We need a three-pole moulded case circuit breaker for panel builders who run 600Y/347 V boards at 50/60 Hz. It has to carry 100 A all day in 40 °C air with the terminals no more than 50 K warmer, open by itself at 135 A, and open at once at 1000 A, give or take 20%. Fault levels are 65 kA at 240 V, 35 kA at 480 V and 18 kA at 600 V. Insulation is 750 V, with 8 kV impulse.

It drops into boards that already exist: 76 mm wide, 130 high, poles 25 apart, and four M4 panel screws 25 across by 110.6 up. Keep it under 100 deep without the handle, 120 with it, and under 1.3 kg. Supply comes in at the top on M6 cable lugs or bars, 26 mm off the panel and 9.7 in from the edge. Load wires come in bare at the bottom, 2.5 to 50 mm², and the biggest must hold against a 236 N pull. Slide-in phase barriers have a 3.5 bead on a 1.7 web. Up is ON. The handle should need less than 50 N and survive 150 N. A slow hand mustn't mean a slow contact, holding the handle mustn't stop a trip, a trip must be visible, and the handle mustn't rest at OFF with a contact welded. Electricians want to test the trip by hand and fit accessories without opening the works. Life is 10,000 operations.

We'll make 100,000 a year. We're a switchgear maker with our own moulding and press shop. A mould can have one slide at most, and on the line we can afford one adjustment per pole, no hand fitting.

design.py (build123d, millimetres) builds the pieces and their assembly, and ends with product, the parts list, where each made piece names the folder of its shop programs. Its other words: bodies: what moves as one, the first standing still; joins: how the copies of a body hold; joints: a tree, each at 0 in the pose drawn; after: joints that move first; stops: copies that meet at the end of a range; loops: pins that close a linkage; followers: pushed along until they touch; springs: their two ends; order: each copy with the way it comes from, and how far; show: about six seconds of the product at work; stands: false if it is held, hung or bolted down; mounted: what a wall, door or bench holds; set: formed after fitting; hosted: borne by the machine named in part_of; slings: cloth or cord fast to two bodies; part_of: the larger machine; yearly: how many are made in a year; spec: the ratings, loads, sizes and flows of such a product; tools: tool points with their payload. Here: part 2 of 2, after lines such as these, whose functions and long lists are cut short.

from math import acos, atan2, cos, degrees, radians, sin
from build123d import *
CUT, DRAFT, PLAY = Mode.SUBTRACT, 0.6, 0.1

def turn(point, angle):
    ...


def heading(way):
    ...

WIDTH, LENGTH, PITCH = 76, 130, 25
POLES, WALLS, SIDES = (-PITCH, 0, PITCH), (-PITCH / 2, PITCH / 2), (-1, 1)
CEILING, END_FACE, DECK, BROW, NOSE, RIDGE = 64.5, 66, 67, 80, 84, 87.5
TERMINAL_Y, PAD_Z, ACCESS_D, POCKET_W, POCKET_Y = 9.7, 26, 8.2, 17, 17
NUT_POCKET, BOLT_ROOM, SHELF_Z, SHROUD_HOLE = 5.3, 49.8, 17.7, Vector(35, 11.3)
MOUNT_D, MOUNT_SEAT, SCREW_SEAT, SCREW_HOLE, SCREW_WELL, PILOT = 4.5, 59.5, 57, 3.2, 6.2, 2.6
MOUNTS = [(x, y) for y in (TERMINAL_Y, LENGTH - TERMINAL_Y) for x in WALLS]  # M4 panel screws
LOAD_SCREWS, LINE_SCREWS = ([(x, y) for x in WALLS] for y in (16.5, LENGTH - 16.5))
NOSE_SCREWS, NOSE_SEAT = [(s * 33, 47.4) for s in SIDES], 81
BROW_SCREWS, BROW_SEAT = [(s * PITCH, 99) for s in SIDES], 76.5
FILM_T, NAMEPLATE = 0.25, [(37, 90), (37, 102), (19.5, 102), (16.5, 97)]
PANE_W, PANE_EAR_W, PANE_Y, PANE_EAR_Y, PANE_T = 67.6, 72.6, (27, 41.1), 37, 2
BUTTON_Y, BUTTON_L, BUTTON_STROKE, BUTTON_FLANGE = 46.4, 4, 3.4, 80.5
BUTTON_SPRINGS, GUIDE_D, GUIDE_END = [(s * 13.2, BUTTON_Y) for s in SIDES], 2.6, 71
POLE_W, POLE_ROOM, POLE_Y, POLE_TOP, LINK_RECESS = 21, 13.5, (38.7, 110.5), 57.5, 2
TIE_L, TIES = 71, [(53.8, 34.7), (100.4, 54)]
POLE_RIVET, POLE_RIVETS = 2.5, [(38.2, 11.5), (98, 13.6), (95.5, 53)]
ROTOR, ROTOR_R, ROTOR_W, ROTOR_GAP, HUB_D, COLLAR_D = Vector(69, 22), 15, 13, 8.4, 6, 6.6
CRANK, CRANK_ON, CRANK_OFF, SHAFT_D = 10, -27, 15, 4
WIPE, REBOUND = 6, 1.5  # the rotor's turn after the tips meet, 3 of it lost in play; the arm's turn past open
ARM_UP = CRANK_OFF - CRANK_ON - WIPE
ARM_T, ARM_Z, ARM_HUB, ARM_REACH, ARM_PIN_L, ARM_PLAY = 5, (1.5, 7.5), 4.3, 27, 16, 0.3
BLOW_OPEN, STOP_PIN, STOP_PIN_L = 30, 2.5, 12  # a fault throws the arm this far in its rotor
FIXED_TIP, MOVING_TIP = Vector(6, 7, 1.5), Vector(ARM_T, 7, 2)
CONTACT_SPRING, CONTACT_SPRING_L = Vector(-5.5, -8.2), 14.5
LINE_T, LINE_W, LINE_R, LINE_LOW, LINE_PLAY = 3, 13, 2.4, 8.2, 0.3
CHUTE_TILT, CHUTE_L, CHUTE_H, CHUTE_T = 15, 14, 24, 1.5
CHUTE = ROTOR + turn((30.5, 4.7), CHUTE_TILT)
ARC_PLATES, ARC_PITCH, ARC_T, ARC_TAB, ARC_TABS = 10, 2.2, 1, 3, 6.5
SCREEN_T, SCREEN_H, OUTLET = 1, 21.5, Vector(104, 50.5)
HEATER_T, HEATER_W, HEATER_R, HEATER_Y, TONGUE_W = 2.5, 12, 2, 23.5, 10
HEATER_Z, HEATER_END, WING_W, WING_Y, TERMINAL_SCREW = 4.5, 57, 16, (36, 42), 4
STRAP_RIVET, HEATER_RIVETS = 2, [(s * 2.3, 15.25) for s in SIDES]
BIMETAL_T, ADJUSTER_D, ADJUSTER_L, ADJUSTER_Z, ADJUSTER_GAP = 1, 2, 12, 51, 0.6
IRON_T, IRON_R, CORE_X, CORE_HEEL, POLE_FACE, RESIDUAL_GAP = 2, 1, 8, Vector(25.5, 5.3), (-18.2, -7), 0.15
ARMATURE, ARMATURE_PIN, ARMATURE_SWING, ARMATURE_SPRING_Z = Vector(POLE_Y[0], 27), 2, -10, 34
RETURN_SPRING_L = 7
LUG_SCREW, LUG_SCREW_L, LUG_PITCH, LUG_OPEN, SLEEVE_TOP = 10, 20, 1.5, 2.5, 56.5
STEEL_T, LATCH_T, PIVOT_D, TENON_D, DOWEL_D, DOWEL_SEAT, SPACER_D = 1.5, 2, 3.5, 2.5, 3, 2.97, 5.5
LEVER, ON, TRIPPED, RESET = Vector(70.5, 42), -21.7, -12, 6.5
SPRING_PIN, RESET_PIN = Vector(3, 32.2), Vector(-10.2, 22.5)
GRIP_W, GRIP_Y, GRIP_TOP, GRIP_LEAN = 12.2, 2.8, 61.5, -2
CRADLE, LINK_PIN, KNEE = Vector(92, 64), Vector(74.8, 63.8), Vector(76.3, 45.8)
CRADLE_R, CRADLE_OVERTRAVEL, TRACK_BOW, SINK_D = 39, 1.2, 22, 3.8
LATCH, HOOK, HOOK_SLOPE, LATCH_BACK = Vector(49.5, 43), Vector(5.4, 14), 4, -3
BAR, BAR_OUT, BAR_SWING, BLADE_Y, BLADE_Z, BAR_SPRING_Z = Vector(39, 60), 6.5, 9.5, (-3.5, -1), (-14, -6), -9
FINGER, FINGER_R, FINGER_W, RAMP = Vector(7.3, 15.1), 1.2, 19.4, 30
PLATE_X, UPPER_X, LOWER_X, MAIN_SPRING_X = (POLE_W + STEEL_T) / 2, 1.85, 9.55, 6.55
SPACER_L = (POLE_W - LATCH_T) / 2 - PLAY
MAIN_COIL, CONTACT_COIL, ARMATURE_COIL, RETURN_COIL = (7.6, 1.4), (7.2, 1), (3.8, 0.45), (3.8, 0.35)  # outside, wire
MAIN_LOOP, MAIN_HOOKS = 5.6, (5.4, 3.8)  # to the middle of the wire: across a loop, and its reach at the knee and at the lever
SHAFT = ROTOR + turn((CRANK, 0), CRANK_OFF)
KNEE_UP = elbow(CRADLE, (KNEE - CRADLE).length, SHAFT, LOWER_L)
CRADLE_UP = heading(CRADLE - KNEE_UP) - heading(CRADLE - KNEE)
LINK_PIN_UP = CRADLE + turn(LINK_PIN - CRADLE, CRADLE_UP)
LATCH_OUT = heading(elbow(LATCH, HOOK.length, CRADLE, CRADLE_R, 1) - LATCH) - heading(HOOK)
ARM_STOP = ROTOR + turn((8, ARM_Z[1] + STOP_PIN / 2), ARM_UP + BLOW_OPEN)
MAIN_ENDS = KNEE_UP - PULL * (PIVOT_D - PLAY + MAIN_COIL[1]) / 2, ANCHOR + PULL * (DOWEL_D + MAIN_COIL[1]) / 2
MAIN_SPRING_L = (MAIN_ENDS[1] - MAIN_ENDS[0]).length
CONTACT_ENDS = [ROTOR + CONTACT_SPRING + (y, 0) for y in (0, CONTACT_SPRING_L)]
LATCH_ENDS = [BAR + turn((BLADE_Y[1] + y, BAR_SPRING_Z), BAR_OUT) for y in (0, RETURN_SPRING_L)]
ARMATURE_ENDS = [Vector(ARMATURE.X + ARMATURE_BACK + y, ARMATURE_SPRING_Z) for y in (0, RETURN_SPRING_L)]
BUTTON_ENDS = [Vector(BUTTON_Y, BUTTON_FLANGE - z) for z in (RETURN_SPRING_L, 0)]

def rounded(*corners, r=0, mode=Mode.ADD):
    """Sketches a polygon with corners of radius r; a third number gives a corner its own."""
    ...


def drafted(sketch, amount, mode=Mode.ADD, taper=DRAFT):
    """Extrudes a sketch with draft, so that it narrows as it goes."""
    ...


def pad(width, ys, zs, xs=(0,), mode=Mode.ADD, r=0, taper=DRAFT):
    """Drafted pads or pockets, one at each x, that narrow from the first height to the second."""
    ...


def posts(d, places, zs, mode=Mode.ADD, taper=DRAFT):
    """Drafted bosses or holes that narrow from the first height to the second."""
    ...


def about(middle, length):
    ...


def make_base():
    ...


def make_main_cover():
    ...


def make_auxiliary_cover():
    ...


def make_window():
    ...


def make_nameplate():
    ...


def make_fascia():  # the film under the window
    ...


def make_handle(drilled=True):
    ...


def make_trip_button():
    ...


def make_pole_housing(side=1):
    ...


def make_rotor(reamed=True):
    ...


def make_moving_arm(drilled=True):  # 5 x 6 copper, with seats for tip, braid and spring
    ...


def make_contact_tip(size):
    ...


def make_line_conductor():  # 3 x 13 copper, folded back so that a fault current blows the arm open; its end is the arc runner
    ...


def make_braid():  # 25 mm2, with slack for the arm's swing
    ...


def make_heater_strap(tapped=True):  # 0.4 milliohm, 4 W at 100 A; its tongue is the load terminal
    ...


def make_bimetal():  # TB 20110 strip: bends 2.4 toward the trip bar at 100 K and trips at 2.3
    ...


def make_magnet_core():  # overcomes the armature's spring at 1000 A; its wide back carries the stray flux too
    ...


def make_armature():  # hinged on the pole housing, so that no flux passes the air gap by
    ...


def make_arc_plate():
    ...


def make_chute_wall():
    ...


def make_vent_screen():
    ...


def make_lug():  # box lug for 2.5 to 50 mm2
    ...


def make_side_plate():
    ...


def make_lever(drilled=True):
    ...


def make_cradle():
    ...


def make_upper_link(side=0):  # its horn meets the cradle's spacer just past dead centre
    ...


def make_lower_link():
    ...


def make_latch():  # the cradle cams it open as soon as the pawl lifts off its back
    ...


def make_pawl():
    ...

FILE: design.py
def make_trip_bar(reamed=True):
    (y0, y1), (z0, z1) = BLADE_Y, BLADE_Z
    with BuildPart() as bar:
        with BuildSketch(Plane.YZ, mode=Mode.PRIVATE) as blade:  # across all poles
            rounded((y0, z0), (y1, z0), (y1, z1), (y0, z1))
        with BuildSketch(Plane.YZ, mode=Mode.PRIVATE) as hub:
            Circle(3.4)
            rounded((y0, z1 - 1), (y1, z1 - 1), (y1, 0), (y0 + 0.5, 0))
        with BuildSketch(Plane.YZ, mode=Mode.PRIVATE) as finger:  # with the seat of the pawl
            rounded((0, -1.9), (5.5, -1.6), (5.5, 2), (1.8, 3.5), (1.8, 9), *[FINGER + turn((FINGER_R, s * FINGER_R), 42) for s in SIDES],
                    (-1.2, 10.2), (-1.2, 0), r=FINGER_R - PLAY)
        for sketch, width in ((blade, 2 * PITCH + 8), (hub, POLE_W - 0.4), (finger, FINGER_W)):
            for side in SIDES:
                drafted(sketch.sketch, side * width / 2)
        with BuildSketch(Plane.YZ, mode=Mode.PRIVATE) as bore:
            Circle(PIVOT_D / 2 if reamed else 1.4)
        for side in SIDES:
            drafted(bore.sketch, side * POLE_W / 2, CUT, 0 if reamed else -DRAFT)
        pad(2, (y1 - 1, y1 + 2), about(BAR_SPRING_Z, 2), taper=0)
        add(make_pawl(), mode=CUT)
    return bar.part


def make_frame_pin(riveted=True):
    tenon, head, high = TENON_D - PLAY, 3.6, 0.6
    with BuildPart() as pin:
        Cylinder((PIVOT_D - PLAY) / 2, POLE_W)
        Cylinder(tenon / 2, POLE_W + 2 * STEEL_T + (0 if riveted else 2 * high * (head / tenon) ** 2))
        if riveted:
            with Locations(*[(0, 0, s * (POLE_W / 2 + STEEL_T + high / 2)) for s in SIDES]):
                Cylinder(head / 2, high)
    return pin.part


def make_link_pin(riveted=True):  # its shoulders space the upper links; the heads are flush, to clear the springs
    tenon, (shoulder, end), sink = (TENON_D - PLAY) / 2, about(UPPER_X, STEEL_T), SINK_D / 2
    head = [(tenon, end - sink + tenon), (sink, end)] if riveted else [(tenon, end + 0.5)]
    half = [((PIVOT_D - PLAY) / 2, shoulder), (tenon, shoulder), *head, (0, head[-1][1])]
    with BuildPart() as pin:
        with BuildSketch(Plane.XZ):
            rounded(*half, *[(r, -z) for r, z in reversed(half)])
        revolve()
    return pin.part


def make_rod(d):
    with BuildPart() as rod:
        Cylinder(d / 2, TIE_L)
    return rod.part


def make_toggle_pin():
    with BuildPart() as pin:
        Cylinder((PIVOT_D - PLAY) / 2, 2 * LOWER_X - STEEL_T - PLAY)
        Cylinder((TENON_D - PLAY) / 2, 2 * LOWER_X + STEEL_T)
    return pin.part


def make_tube(d, wall, length):
    with BuildPart() as tube:
        with BuildSketch():
            Circle(d / 2)
            Circle(d / 2 - wall, mode=CUT)
        extrude(amount=length)
    return tube.part


def make_spacer():
    return make_tube(SPACER_D, (SPACER_D - PIVOT_D) / 2, SPACER_L)


def make_contact_spring():
    return make_tube(*CONTACT_COIL, CONTACT_SPRING_L)


def make_armature_spring():
    return make_tube(*ARMATURE_COIL, RETURN_SPRING_L)


def make_return_spring():
    return make_tube(*RETURN_COIL, RETURN_SPRING_L)


def make_main_spring():  # reduced loops: the long one on the toggle pin clears the lower link, the short one takes the lever's pin
    d, wire = MAIN_COIL
    with BuildPart() as coil:
        with Locations((0, 0, MAIN_HOOKS[0])):
            add(make_tube(d, wire, MAIN_SPRING_L - sum(MAIN_HOOKS)))
        with BuildSketch(Plane.XZ):
            for width, mode in ((MAIN_LOOP + wire, Mode.ADD), (MAIN_LOOP - wire, CUT)):
                SlotCenterPoint((0, MAIN_SPRING_L / 2), (0, MAIN_LOOP / 2), width, mode=mode)
            Rectangle(d, MAIN_SPRING_L, align=(Align.CENTER, Align.MIN), mode=Mode.INTERSECT)
        extrude(amount=wire / 2, both=True)
    return coil.part


def make_pan_screw(d, length, head, high, point, slotted=False):
    with BuildPart() as screw:
        with BuildSketch(Plane.XZ):
            rounded((0, -length), (d / 2 - point / 2, -length), (d / 2, point - length), (d / 2, 0), (head / 2, 0), (head / 2, high, 1.2), (0, high))
        revolve()
        for across, along in ((3.4, 0.9), (0.9, 3.4)):
            pad(across, about(0, along), (high, high - 1.5), mode=CUT, taper=8)
        if slotted:
            pad(2 * head, about(0, 1), (high, high - 1), mode=CUT)
    return screw.part


def make_set_screw(d, length, key):
    with BuildPart() as screw:
        posts(d, [(0, 0)], (0, -length), taper=0)
        chamfer(screw.edges().sort_by(Axis.Z)[0], min(0.12 * d, 0.6))
        with BuildSketch():
            RegularPolygon(key / 2, 6, major_radius=False)
        extrude(amount=-0.6 * d, mode=CUT)
    return screw.part


def make_dowel(d, length):
    with BuildPart() as dowel:
        posts(d, [(0, 0)], (0, length), taper=0)
        chamfer(dowel.edges().filter_by(GeomType.CIRCLE), d / 10)
    return dowel.part


def make_rivet(d, grip):
    with BuildPart() as rivet:
        with BuildSketch(Plane.XZ):
            r, high = 0.875 * d, 0.6 * d
            rounded((0, high), (0, -grip - high), (0.7 * r, -grip - high, d / 2), (r, -grip), (d / 2, -grip), (d / 2, 0), (r, 0), (0.7 * r, high, d / 2))
        revolve()
    return rivet.part


def make_nut(d, flats, high):
    with BuildPart() as nut:
        with BuildSketch():
            RegularPolygon(flats / 2, 6, major_radius=False)
            Circle(d / 2, mode=CUT)
        extrude(amount=high)
    return nut.part


UPRIGHT = Rot(90, 0, 0)


def put(x=0, point=(0, 0), angle=0):
    """The place of a piece whose origin lies at x and (Y, Z)."""
    return UPRIGHT * Pos(x, *tuple(point)[:2]) * Rot(angle, 0, 0)


def across(x, point):
    """The place of a pin that lies across the poles."""
    return put(x, point) * Rot(0, 90, 0)


def between(x, ends):
    return put(x, ends[0], heading(ends[1] - ends[0]) - 90)


if __name__ == "__main__":
    left, right, rotor, arm = make_pole_housing(-1), make_pole_housing(1), make_rotor(), make_moving_arm()
    arc_plate, return_spring, adjuster = make_arc_plate(), make_return_spring(), make_set_screw(ADJUSTER_D, ADJUSTER_L, 0.9)
    short_screw, medium_screw, long_screw = (make_pan_screw(2.9, length, 5.5, 2.4, 2.3) for length in (16, 22, 25))
    assembly = Compound(children=[
        put() * make_base(),  # Base-1
        put() * make_main_cover(),  # Main cover-1
        put() * make_auxiliary_cover(),  # Auxiliary cover-1
        put() * make_window(),  # Window-1
        put(0, (0, BROW - 2 * FILM_T)) * make_nameplate(),  # Nameplate-1
        put(0, (0, BROW - PANE_T)) * make_fascia(),  # Fascia-1
        put() * make_trip_button(),  # Trip button-1
        put(0, LEVER, GRIP_LEAN) * make_handle(),  # Handle-1
        *[put(x) * left for x in POLES],  # Pole housing left
        *[put(x) * right for x in POLES],  # Pole housing right
        *[across(x + POLE_W / 2 - LINK_RECESS, p) * make_rivet(POLE_RIVET, POLE_W - 2 * LINK_RECESS) for x in POLES for p in POLE_RIVETS],  # Housing rivet
        *[put(x) * make_line_conductor() for x in POLES],  # Line conductor
        *[put(x, (LENGTH - TERMINAL_Y, PAD_Z - LINE_T - NUT_POCKET)) * make_nut(6, 10, 5.2) for x in POLES],  # Terminal nut
        *[put(x, ROTOR + (ARM_REACH, -FIXED_TIP.Z)) * make_contact_tip(FIXED_TIP) for x in POLES],  # Fixed tip
        *[put(x, ROTOR + turn((ARM_REACH, 0), ARM_UP), ARM_UP) * make_contact_tip(MOVING_TIP) for x in POLES],  # Moving tip
        *[put(x, ROTOR, ARM_UP) * arm for x in POLES],  # Moving arm
        *[across(x - ARM_PIN_L / 2, ROTOR) * make_dowel(DOWEL_D, ARM_PIN_L) for x in POLES],  # Arm pin
        *[across(x - STOP_PIN_L / 2, ARM_STOP) * make_dowel(STOP_PIN, STOP_PIN_L) for x in POLES],  # Stop pin
        *[put(x, ROTOR) * rotor for x in POLES],  # Rotor
        *[between(x, CONTACT_ENDS) * make_contact_spring() for x in POLES],  # Contact spring
        *[put(x) * make_braid() for x in POLES],  # Braid
        *[put(x) * make_heater_strap() for x in POLES],  # Heater strap
        *[put(x, (HEATER_Y + HEATER_T, 0)) * make_bimetal() for x in POLES],  # Bimetal
        *[put(x, (BAR.X + BLADE_Y[0] - ADJUSTER_GAP - ADJUSTER_L, ADJUSTER_Z), 90) * adjuster for x in POLES],  # Calibration screw
        *[put(x, (HEATER_Y + HEATER_T, ADJUSTER_Z), 90) * make_nut(ADJUSTER_D, 4, 1.6) for x in POLES],  # Lock nut
        *[put(x) * make_magnet_core() for x in POLES],  # Magnet core
        *[put(x + dx, (HEATER_Y - IRON_T, z), 90) * make_rivet(STRAP_RIVET, IRON_T + HEATER_T + BIMETAL_T) for x in POLES for dx, z in HEATER_RIVETS],  # Strap rivet
        *[put(x, ARMATURE) * make_armature() for x in POLES],  # Armature
        *[across(x - 10, ARMATURE) * make_dowel(ARMATURE_PIN, 20) for x in POLES],  # Armature pin
        *[between(x, ARMATURE_ENDS) * make_armature_spring() for x in POLES],  # Armature spring
        *[put(x, CHUTE, CHUTE_TILT) * Pos(0, 0, (n - (ARC_PLATES - 1) / 2) * ARC_PITCH) * arc_plate for x in POLES for n in range(ARC_PLATES)],  # Arc plate
        *[put(x + s * (POLE_ROOM + CHUTE_T) / 2, CHUTE, CHUTE_TILT) * make_chute_wall() for x in POLES for s in SIDES],  # Chute wall
        *[put(x, CHUTE, CHUTE_TILT) * Pos(0, (CHUTE_L + SCREEN_T) / 2 + PLAY, (CHUTE_H - SCREEN_H) / 2) * make_vent_screen() for x in POLES],  # Vent screen
        *[put(x, (TERMINAL_Y, SHELF_Z), 180) * make_pan_screw(TERMINAL_SCREW, 8, 8, 3.1, 0.5) for x in POLES],  # Terminal screw
        *[put(x, (TERMINAL_Y, 0)) * make_lug() for x in POLES],  # Lug
        *[put(x, (TERMINAL_Y, PAD_Z + LUG_OPEN + LUG_SCREW_L)) * make_set_screw(LUG_SCREW, LUG_SCREW_L, 5) for x in POLES],  # Lug screw
        *[put(s * PLATE_X) * make_side_plate() for s in SIDES],  # Side plate
        *[across(0, p) * make_frame_pin() for p in (CRADLE, LATCH, BAR)],  # Frame pin
        *[across(x, p) * make_spacer() for p in (CRADLE, LATCH) for x in (-POLE_W / 2, POLE_W / 2 - SPACER_L)],  # Spacer
        *[across(0, p) * make_rod(DOWEL_D) for p in TIES],  # Tie pin
        put(0, LEVER, TRIPPED) * make_lever(),  # Lever-1
        *[across(-12, LEVER + turn(p, TRIPPED)) * make_dowel(DOWEL_D, 24) for p in (SPRING_PIN, RESET_PIN)],  # Lever pin
        put(0, CRADLE, CRADLE_UP) * make_cradle(),  # Cradle-1
        put(-UPPER_X, LINK_PIN_UP, heading(KNEE_UP - LINK_PIN_UP)) * make_upper_link(-1),  # Upper link left-1
        put(UPPER_X, LINK_PIN_UP, heading(KNEE_UP - LINK_PIN_UP)) * make_upper_link(1),  # Upper link right-1
        across(0, LINK_PIN_UP) * make_link_pin(),  # Link pin-1
        across(0, KNEE_UP) * make_toggle_pin(),  # Toggle pin-1
        *[put(s * LOWER_X, KNEE_UP, heading(SHAFT - KNEE_UP)) * make_lower_link() for s in SIDES],  # Lower link
        across(0, SHAFT) * make_rod(SHAFT_D),  # Shaft pin-1
        *[between(s * MAIN_SPRING_X, MAIN_ENDS) * Rot(0, 0, 90) * make_main_spring() for s in SIDES],  # Main spring
        put(0, LATCH, LATCH_OUT) * make_latch(),  # Latch-1
        put(0, BAR, BAR_OUT) * make_trip_bar(),  # Trip bar-1
        put(0, BAR, BAR_OUT) * make_pawl(),  # Pawl-1
        between(0, LATCH_ENDS) * return_spring,  # Return spring-1
        *[between(x, BUTTON_ENDS) * return_spring for x, _ in BUTTON_SPRINGS],  # Return spring
        *[put(x, (y, SCREW_SEAT)) * long_screw for x, y in LINE_SCREWS],  # Long screw
        *[put(x, (y, SCREW_SEAT)) * short_screw for x, y in LOAD_SCREWS],  # Short screw
        *[put(x, (y, BROW_SEAT)) * short_screw for x, y in BROW_SCREWS],  # Short screw
        *[put(x, (y, NOSE_SEAT)) * medium_screw for x, y in NOSE_SCREWS],  # Medium screw
        *[put(x, (y, MOUNT_SEAT)) * make_pan_screw(4, 65, 6, 2.6, 0.5, slotted=True) for x, y in MOUNTS[2:]],  # Mounting screw
    ])


def at(point, x=0):
    """A point (Y, Z) or a way of the mechanism, with the breaker upright."""
    y, z = tuple(point)[:2]
    return [x, -z, y]


def copies(name, *numbers):
    return [f"{name}-{n}" for n in numbers]


def of_pole(name, n, count):
    return copies(name, *range(count * (n - 1) + 1, count * n + 1))


def hinge(name, point, on="case", x=0, **more):
    return {"name": name, "type": "hinge", "on": on, "moves": name, "at": at(point, x), "axis": [1, 0, 0], **more}


def stop(joint, value, *pair):
    return {"joint": joint, "at": value, "between": pair}


def follower(joint, *pair):
    return {"joint": joint, "between": pair, "toward": -1}


def spring(copy, bodies, ends, x=0):
    return {"copy": copy, "from": [bodies[0], at(ends[0], x)], "to": [bodies[1], at(ends[1], x)]}


def step(way, travel, *names):
    return {"put": list(names), "from": way, "travel": travel}


def group(name, first, *steps):
    return {"group": name, "steps": [{"put": [first]}, *steps]}


RIGHT, LEFT, FRONT, BACK, ABOVE, BELOW = [1, 0, 0], [-1, 0, 0], [0, -1, 0], [0, 1, 0], [0, 0, 1], [0, 0, -1]
EACH = list(enumerate(POLES, 1))
HANDLE_ON, HANDLE_RESET, CLOSED = ON - TRIPPED, RESET - TRIPPED, CRANK_ON - CRANK_OFF
SNAPS_ON, SNAPS_OFF, HANDLE_OFF = -5, 14.5, 17.6  # handle angles at which the toggle snaps, and at rest
LATCHED, COCKED, THROWN = -CRADLE_UP, CRADLE_OVERTRAVEL - CRADLE_UP, BAR_SWING - BAR_OUT
LUG_SHUT, LUG_CLEAR = (360 * (gap - LUG_OPEN) / LUG_PITCH for gap in (0, SLEEVE_TOP - LUG_SCREW_L - PAD_Z))


def pole_steps(n):
    under_arm, pair = at(turn((0, -1), ARM_UP)), (2 * n - 1, 2 * n)
    return [
        group(f"line {n}", f"Line conductor-{n}", step(FRONT, 10, f"Fixed tip-{n}")),
        group(f"arm {n}", f"Moving arm-{n}", step(under_arm, 10, f"Moving tip-{n}")),
        group(f"load {n}", f"Heater strap-{n}", step(FRONT, 30, f"Braid-{n}"), step(ABOVE, 30, f"@arm {n}"),
              step(ABOVE, 8, f"Bimetal-{n}"), step(BELOW, 40, f"Magnet core-{n}"), step(BELOW, 30, *copies("Strap rivet", *pair)),
              step(ABOVE, 50, f"Rotor-{n}"), step(RIGHT, 20, f"Arm pin-{n}", f"Stop pin-{n}"), step(BACK, 15, f"Contact spring-{n}")),
        group(f"chute {n}", f"Chute wall-{pair[0]}", step(RIGHT, 20, *of_pole("Arc plate", n, ARC_PLATES)),
              step(RIGHT, 10, f"Chute wall-{pair[1]}")),
        group(f"pole {n}", f"Pole housing left-{n}",
              step(RIGHT, 25, f"Vent screen-{n}"), step(RIGHT, 25, f"@line {n}", f"@chute {n}", f"@load {n}"),
              step(RIGHT, 25, f"Pole housing right-{n}"), step(RIGHT, 25, *of_pole("Housing rivet", n, len(POLE_RIVETS))),
              step(FRONT, 50, f"Armature-{n}"), step(RIGHT, 25, f"Armature pin-{n}"), step(FRONT, 25, f"Armature spring-{n}"))]


GREY, ZINC = "#77787c plastic", "zinc steel"
MADE = {
    "Base": ("BMC", GREY), "Main cover": ("BMC", GREY), "Auxiliary cover": ("PC V0", "#eeeeee plastic"), "Window": ("PC V0", "clear"),
    "Trip button": ("PC V0", "#a01420 plastic"), "Handle": ("PA6-GF30 V0", "#333335 plastic"),
    "Nameplate": ("polyester film", "#c4c6d0 plastic"), "Fascia": ("polyester film", "black plastic"),
    "Pole housing left": ("BMC", GREY), "Pole housing right": ("BMC", GREY), "Rotor": ("BMC", "black plastic"),
    "Trip bar": ("PBT-GF30 V0", "#d8d2c0 plastic"), "Chute wall": ("PA6-GF30 V0", "#d8d2c0 plastic"), "Vent screen": ("vulcanised fibre", "#3a3a3a plastic"),
    "Line conductor": ("copper ETP", "copper"), "Moving arm": ("copper ETP", "silver"), "Heater strap": ("nickel silver", "silver"),
    "Moving tip": ("tungsten-copper contact", "silver"), "Fixed tip": ("silver contact AgNi", "silver"),
    "Tie pin": ("pultruded GRP", "#d8d2c0 plastic"), "Shaft pin": ("hardened shaft steel", "steel"),
    "Lug": ("aluminium 6061-T6", "tin"), "Bimetal": ("bimetal strip steel", "steel"),
    "Magnet core": ("steel DC01", ZINC), "Armature": ("steel DC01", ZINC), "Arc plate": ("steel DC01", "nickel"),
    "Side plate": ("steel DC01", ZINC), "Lever": ("steel DC01", ZINC), "Lower link": ("steel DC01", ZINC),
    "Upper link left": ("steel DC01", ZINC), "Upper link right": ("steel DC01", ZINC),
    "Cradle": ("steel C45", "blackened steel"), "Latch": ("steel C45", "blackened steel"), "Pawl": ("steel C45", "blackened steel"),
    "Toggle pin": ("bolt steel 23MnB4", "blackened steel"), "Spacer": ("brass C260", "brass"),
    **{f"{kind} spring": ("spring steel", "steel") for kind in ("Main", "Contact", "Armature", "Return")}}
BOUGHT = {
    "Housing rivet": "RIVET 2.5x17", "Strap rivet": "RIVET 2x5.5", "Terminal nut": "ISO4032 M6", "Lug screw": "ISO4026 M10x20",
    "Calibration screw": "ISO4026 M2x12", "Lock nut": "ISO4032 M2", "Arm pin": "ISO2338 3x16", "Armature pin": "ISO2338 2x20",
    "Lever pin": "ISO2338 3x24", "Stop pin": "ISO2338 2.5x12", "Terminal screw": "ISO7045 M4x8",
    "Short screw": "TAPPING 2.9x16", "Medium screw": "TAPPING 2.9x22"}

product = {
    "name": "Three-pole 100 A moulded case circuit breaker",
    "yearly": 100000,
    "pieces": {
        **{name: {"folder": name.lower().replace(" ", "_"), "material": material, "finish": finish} for name, (material, finish) in MADE.items()},
        "Frame pin": {"folder": "frame_pin", "material": "bolt steel 23MnB4", "finish": "blackened steel", "set": True},
        "Link pin": {"folder": "link_pin", "material": "bolt steel 23MnB4", "finish": "blackened steel", "set": True},
        "Braid": {"bought": "flexible copper braid 25 mm2 with compacted ends", "material": "copper", "finish": "copper", "grams": 10},
        **{name: {"bought": standard} for name, standard in BOUGHT.items()},
        "Long screw": {"bought": "TAPPING 2.9x25", "finish": "blackened steel"},
        "Mounting screw": {"bought": "small-head pan screw M4 x 65", "material": "steel", "finish": ZINC, "grams": 6, "hosted": True,
                           "threads": [{"male": True, "d": 4, "pitch": 0.7, "from": [0, 0, -45], "to": [0, 0, -65]}]}},
    "bodies": {
        "case": ["Base-1"],
        "handle": ["Handle-1", "Lever-1", *copies("Lever pin", 1, 2)],
        "cradle": ["Cradle-1"],
        "upper links": ["Upper link left-1", "Upper link right-1", "Link pin-1"],
        "lower links": [*copies("Lower link", 1, 2), "Toggle pin-1"],
        **{f"rotor {n}": [f"Rotor-{n}", f"Arm pin-{n}", f"Stop pin-{n}", *(["Shaft pin-1"] if x == 0 else [])] for n, x in EACH},
        "latch": ["Latch-1"],
        "trip bar": ["Trip bar-1", "Pawl-1"],
        "button": ["Trip button-1"],
        **{f"arm {n}": [f"Moving arm-{n}", f"Moving tip-{n}"] for n, _ in EACH},
        **{f"armature {n}": [f"Armature-{n}"] for n, _ in EACH},
        **{f"lug screw {n}": [f"Lug screw-{n}"] for n, _ in EACH}},
    "joins": [
        ["Window-1", "Main cover-1", "snap"], ["Trip button-1", "Main cover-1", "snap"], ["Trip bar-1", "Pawl-1", "overmould"],
        ["Nameplate-1", "Auxiliary cover-1", "glue"], ["Fascia-1", "Main cover-1", "glue"],  # self-adhesive films
        *[[pin, "Lever-1", "press"] for pin in copies("Lever pin", 1, 2)],
        *[["Link pin-1", f"Upper link {hand}-1", "stake"] for hand in ("left", "right")],
        *[[plate, wall, "press"] for n, _ in EACH for plate in of_pole("Arc plate", n, ARC_PLATES) for wall in of_pole("Chute wall", n, 2)],
        *[[pin, plate, "stake"] for pin in copies("Frame pin", 1, 2, 3) for plate in copies("Side plate", 1, 2)],
        *[[a, b, "solder"] for n, _ in EACH for a, b in (  # silver brazed by resistance heating at the joint alone
            (f"Fixed tip-{n}", f"Line conductor-{n}"), (f"Moving tip-{n}", f"Moving arm-{n}"),
            (f"Braid-{n}", f"Heater strap-{n}"), (f"Braid-{n}", f"Moving arm-{n}"))]],
    "joints": [
        hinge("handle", LEVER, range=[HANDLE_ON, HANDLE_RESET], after={"cradle": COCKED, "rotor 2": 0}),
        hinge("cradle", CRADLE, range=[0, COCKED], after={"rotor 2": 0}),
        *[hinge(f"rotor {n}", ROTOR, x=x, range=[CLOSED, 0], after={"cradle": LATCHED, "handle": HANDLE_ON}) for n, x in EACH],
        hinge("upper links", LINK_PIN_UP, on="cradle"),
        hinge("lower links", KNEE_UP, on="upper links"),
        hinge("latch", LATCH, range=[-LATCH_OUT - 2.4, 0]),
        hinge("trip bar", BAR, range=[-BAR_OUT, THROWN], after={"cradle": COCKED, "rotor 2": 0}),
        {"name": "button", "type": "slide", "on": "case", "moves": "button", "at": at(BUTTON_ENDS[1]), "axis": BACK, "range": [0, BUTTON_STROKE],
         "after": {"trip bar": THROWN}},
        *[hinge(f"arm {n}", ROTOR, x=x, range=[-ARM_UP, REBOUND]) for n, x in EACH],
        *[{"name": f"lug screw {n}", "type": "screw", "on": "case", "moves": f"lug screw {n}", "at": at((TERMINAL_Y, PAD_Z), x), "axis": FRONT,
           "pitch": LUG_PITCH, "range": [LUG_SHUT, LUG_CLEAR]} for n, x in EACH],
        *[hinge(f"armature {n}", ARMATURE, x=x, range=[ARMATURE_SWING, 0], after={"trip bar": THROWN}) for n, x in EACH]],
    "loops": [{"between": [body, "rotor 2"], "at": at(SHAFT, x), "axis": RIGHT} for body, x in zip(("rotor 1", "lower links", "rotor 3"), POLES)],
    "stops": [
        stop("handle", HANDLE_ON, "Lever-1", "Side plate-1"), stop("handle", HANDLE_RESET, "Lever-1", "Side plate-1"),
        stop("cradle", 0, "Upper link left-1", "Spacer-1"),
        stop("rotor 2", 0, "Rotor-2", "Pole housing left-2"), stop("rotor 2", CLOSED, "Upper link left-1", "Spacer-1"),
        stop("trip bar", -BAR_OUT, "Trip bar-1", "Side plate-1"), stop("trip bar", THROWN, "Trip bar-1", "Side plate-1"),
        stop("button", 0, "Trip button-1", "Auxiliary cover-1"), stop("button", BUTTON_STROKE, "Trip button-1", "Main cover-1"),
        *[stop(f"arm {n}", -ARM_UP, f"Moving tip-{n}", f"Fixed tip-{n}") for n, _ in EACH],
        *[stop(f"lug screw {n}", LUG_SHUT, f"Lug screw-{n}", f"Heater strap-{n}") for n, _ in EACH],
        *[stop(f"lug screw {n}", LUG_CLEAR, f"Lug screw-{n}", "Main cover-1") for n, _ in EACH],
        *[stop(f"armature {n}", 0, f"Armature-{n}", f"Pole housing left-{n}") for n, _ in EACH],
        *[stop(f"armature {n}", ARMATURE_SWING, f"Armature-{n}", "Trip bar-1") for n, _ in EACH]],
    "followers": [
        *[follower(f"arm {n}", f"Moving arm-{n}", f"Rotor-{n}") for n, _ in EACH],
        follower("latch", "Latch-1", "Cradle-1")],
    "slings": [[f"Braid-{n}", "case", f"arm {n}"] for n, _ in EACH],  # woven straps, fast to heater and arm
    "springs": [
        *[spring(f"Main spring-{n}", ("lower links", "handle"), MAIN_ENDS, s * MAIN_SPRING_X) for n, s in enumerate(SIDES, 1)],
        *[spring(f"Contact spring-{n}", (f"arm {n}", f"rotor {n}"), CONTACT_ENDS, x) for n, x in EACH],
        *[spring(f"Armature spring-{n}", (f"armature {n}", "case"), ARMATURE_ENDS, x) for n, x in EACH],
        spring("Return spring-1", ("trip bar", "latch"), LATCH_ENDS),
        *[spring(f"Return spring-{n}", ("case", "button"), BUTTON_ENDS, x) for n, (x, _) in enumerate(BUTTON_SPRINGS, 2)]],
    "order": [
        *pole_steps(1), *pole_steps(2), *pole_steps(3),
        group("trip bar", "Pawl-1", step(BELOW, 10, "Trip bar-1")),
        group("lever", "Lever-1", step(FRONT, 25, "Handle-1"), step(RIGHT, 30, "Lever pin-2")),
        group("toggle", "Cradle-1", step(RIGHT, 10, "Link pin-1"), step(LEFT, 10, "Upper link left-1"), step(RIGHT, 10, "Upper link right-1"),
              step(RIGHT, 25, "Toggle pin-1", "Frame pin-1"), step(LEFT, 20, "Main spring-1", "Spacer-1"), step(RIGHT, 20, "Main spring-2", "Spacer-2"),
              step(LEFT, 20, "Lower link-1"), step(RIGHT, 20, "Lower link-2"), step(FRONT, 45, "@lever"), step(RIGHT, 30, "Lever pin-1")),
        group("mechanism", "Side plate-1", step(RIGHT, 30, "@toggle"), step(RIGHT, 30, *copies("Frame pin", 2, 3)),
              *[step(RIGHT, 45, name) for name in ("Spacer-3", "Latch-1", "Spacer-4")], step(RIGHT, 45, "@trip bar"),
              step(RIGHT, 20, "Return spring-1"), step(RIGHT, 25, "Side plate-2")),
        group("works", "@pole 2", step(at((-0.5, 1)), 50, "@mechanism"), step(RIGHT, 60, "Shaft pin-1", *copies("Tie pin", 1, 2)),
              step(LEFT, 30, "@pole 1"), step(RIGHT, 30, "@pole 3"), step(BELOW, 20, *copies("Lug", 1, 2, 3), *copies("Calibration screw", 1, 2, 3)),
              step(BELOW, 10, *copies("Lock nut", 1, 2, 3)), step(FRONT, 20, *copies("Lug screw", 1, 2, 3))),
        {"put": ["Base-1"]}, step(FRONT, 40, *copies("Terminal nut", 1, 2, 3)), step(FRONT, 60, "@works"), step(BACK, 30, *copies("Terminal screw", 1, 2, 3)),
        step(FRONT, 50, "Main cover-1"), step(FRONT, 30, *copies("Long screw", 1, 2), *copies("Short screw", 1, 2)),
        step(FRONT, 20, *copies("Return spring", 2, 3)), step(FRONT, 20, "Trip button-1"), step(FRONT, 50, "Auxiliary cover-1"),
        step(FRONT, 30, *copies("Medium screw", 1, 2), *copies("Short screw", 3, 4)), step(FRONT, 10, "Nameplate-1", "Fascia-1"),
        step(FRONT, 15, "Window-1"), step(FRONT, 75, *copies("Mounting screw", 1, 2))],
    "show": [
        {"move": {"handle": HANDLE_RESET / 2, "cradle": 0.54 * COCKED, "rotor 2": 0}, "seconds": 0.5, "steady": True},
        {"move": {"handle": HANDLE_RESET, "cradle": COCKED, "rotor 2": 0}, "seconds": 0.5, "steady": True},
        {"move": {"trip bar": -BAR_OUT}, "seconds": 0.2},
        *[{"move": {"handle": handle, "cradle": LATCHED, "rotor 2": rotor}, "seconds": seconds} for handle, rotor, seconds in (
            (SNAPS_ON, 0, 0.8), (HANDLE_ON, CLOSED, 0.3), (SNAPS_OFF, CLOSED, 0.8), (HANDLE_OFF, 0, 0.3), (SNAPS_ON, 0, 0.8), (HANDLE_ON, CLOSED, 0.3))],
        {"move": {"button": BUTTON_STROKE, "trip bar": THROWN}, "seconds": 0.9},
        {"move": {"handle": 0, "cradle": 0, "rotor 2": 0}, "seconds": 0.4},
        {"move": {"button": 0, "trip bar": 0}, "seconds": 0.6}],

    "stands": False, "mounted": ["Base-1", *copies("Mounting screw", 1, 2)], "part_of": "switchboard",
    "spec": {"size": [WIDTH, None, LENGTH], "grams": 1100, "volts": 600, "amps": 100, "hz": 60, "bil_kv": 8, "watts_lost": 24,
             "ka": 65,  # at 240 V only: 35 at 480 V and 18 at 600 V
             "swap": {"pull": FRONT, "grip": "Main cover-1", "live": False, "tools": True},
             "loads": [{"joint": "handle", "newtons": 150}, {"on": "Lug-1", "newtons": 236, "way": BELOW}],  # a hand; pull-out of a 50 mm2 cable
             "mates": [[f"Line conductor-{n}", "lug M6", at((LENGTH - TERMINAL_Y, PAD_Z), x), FRONT] for n, x in EACH]},
}
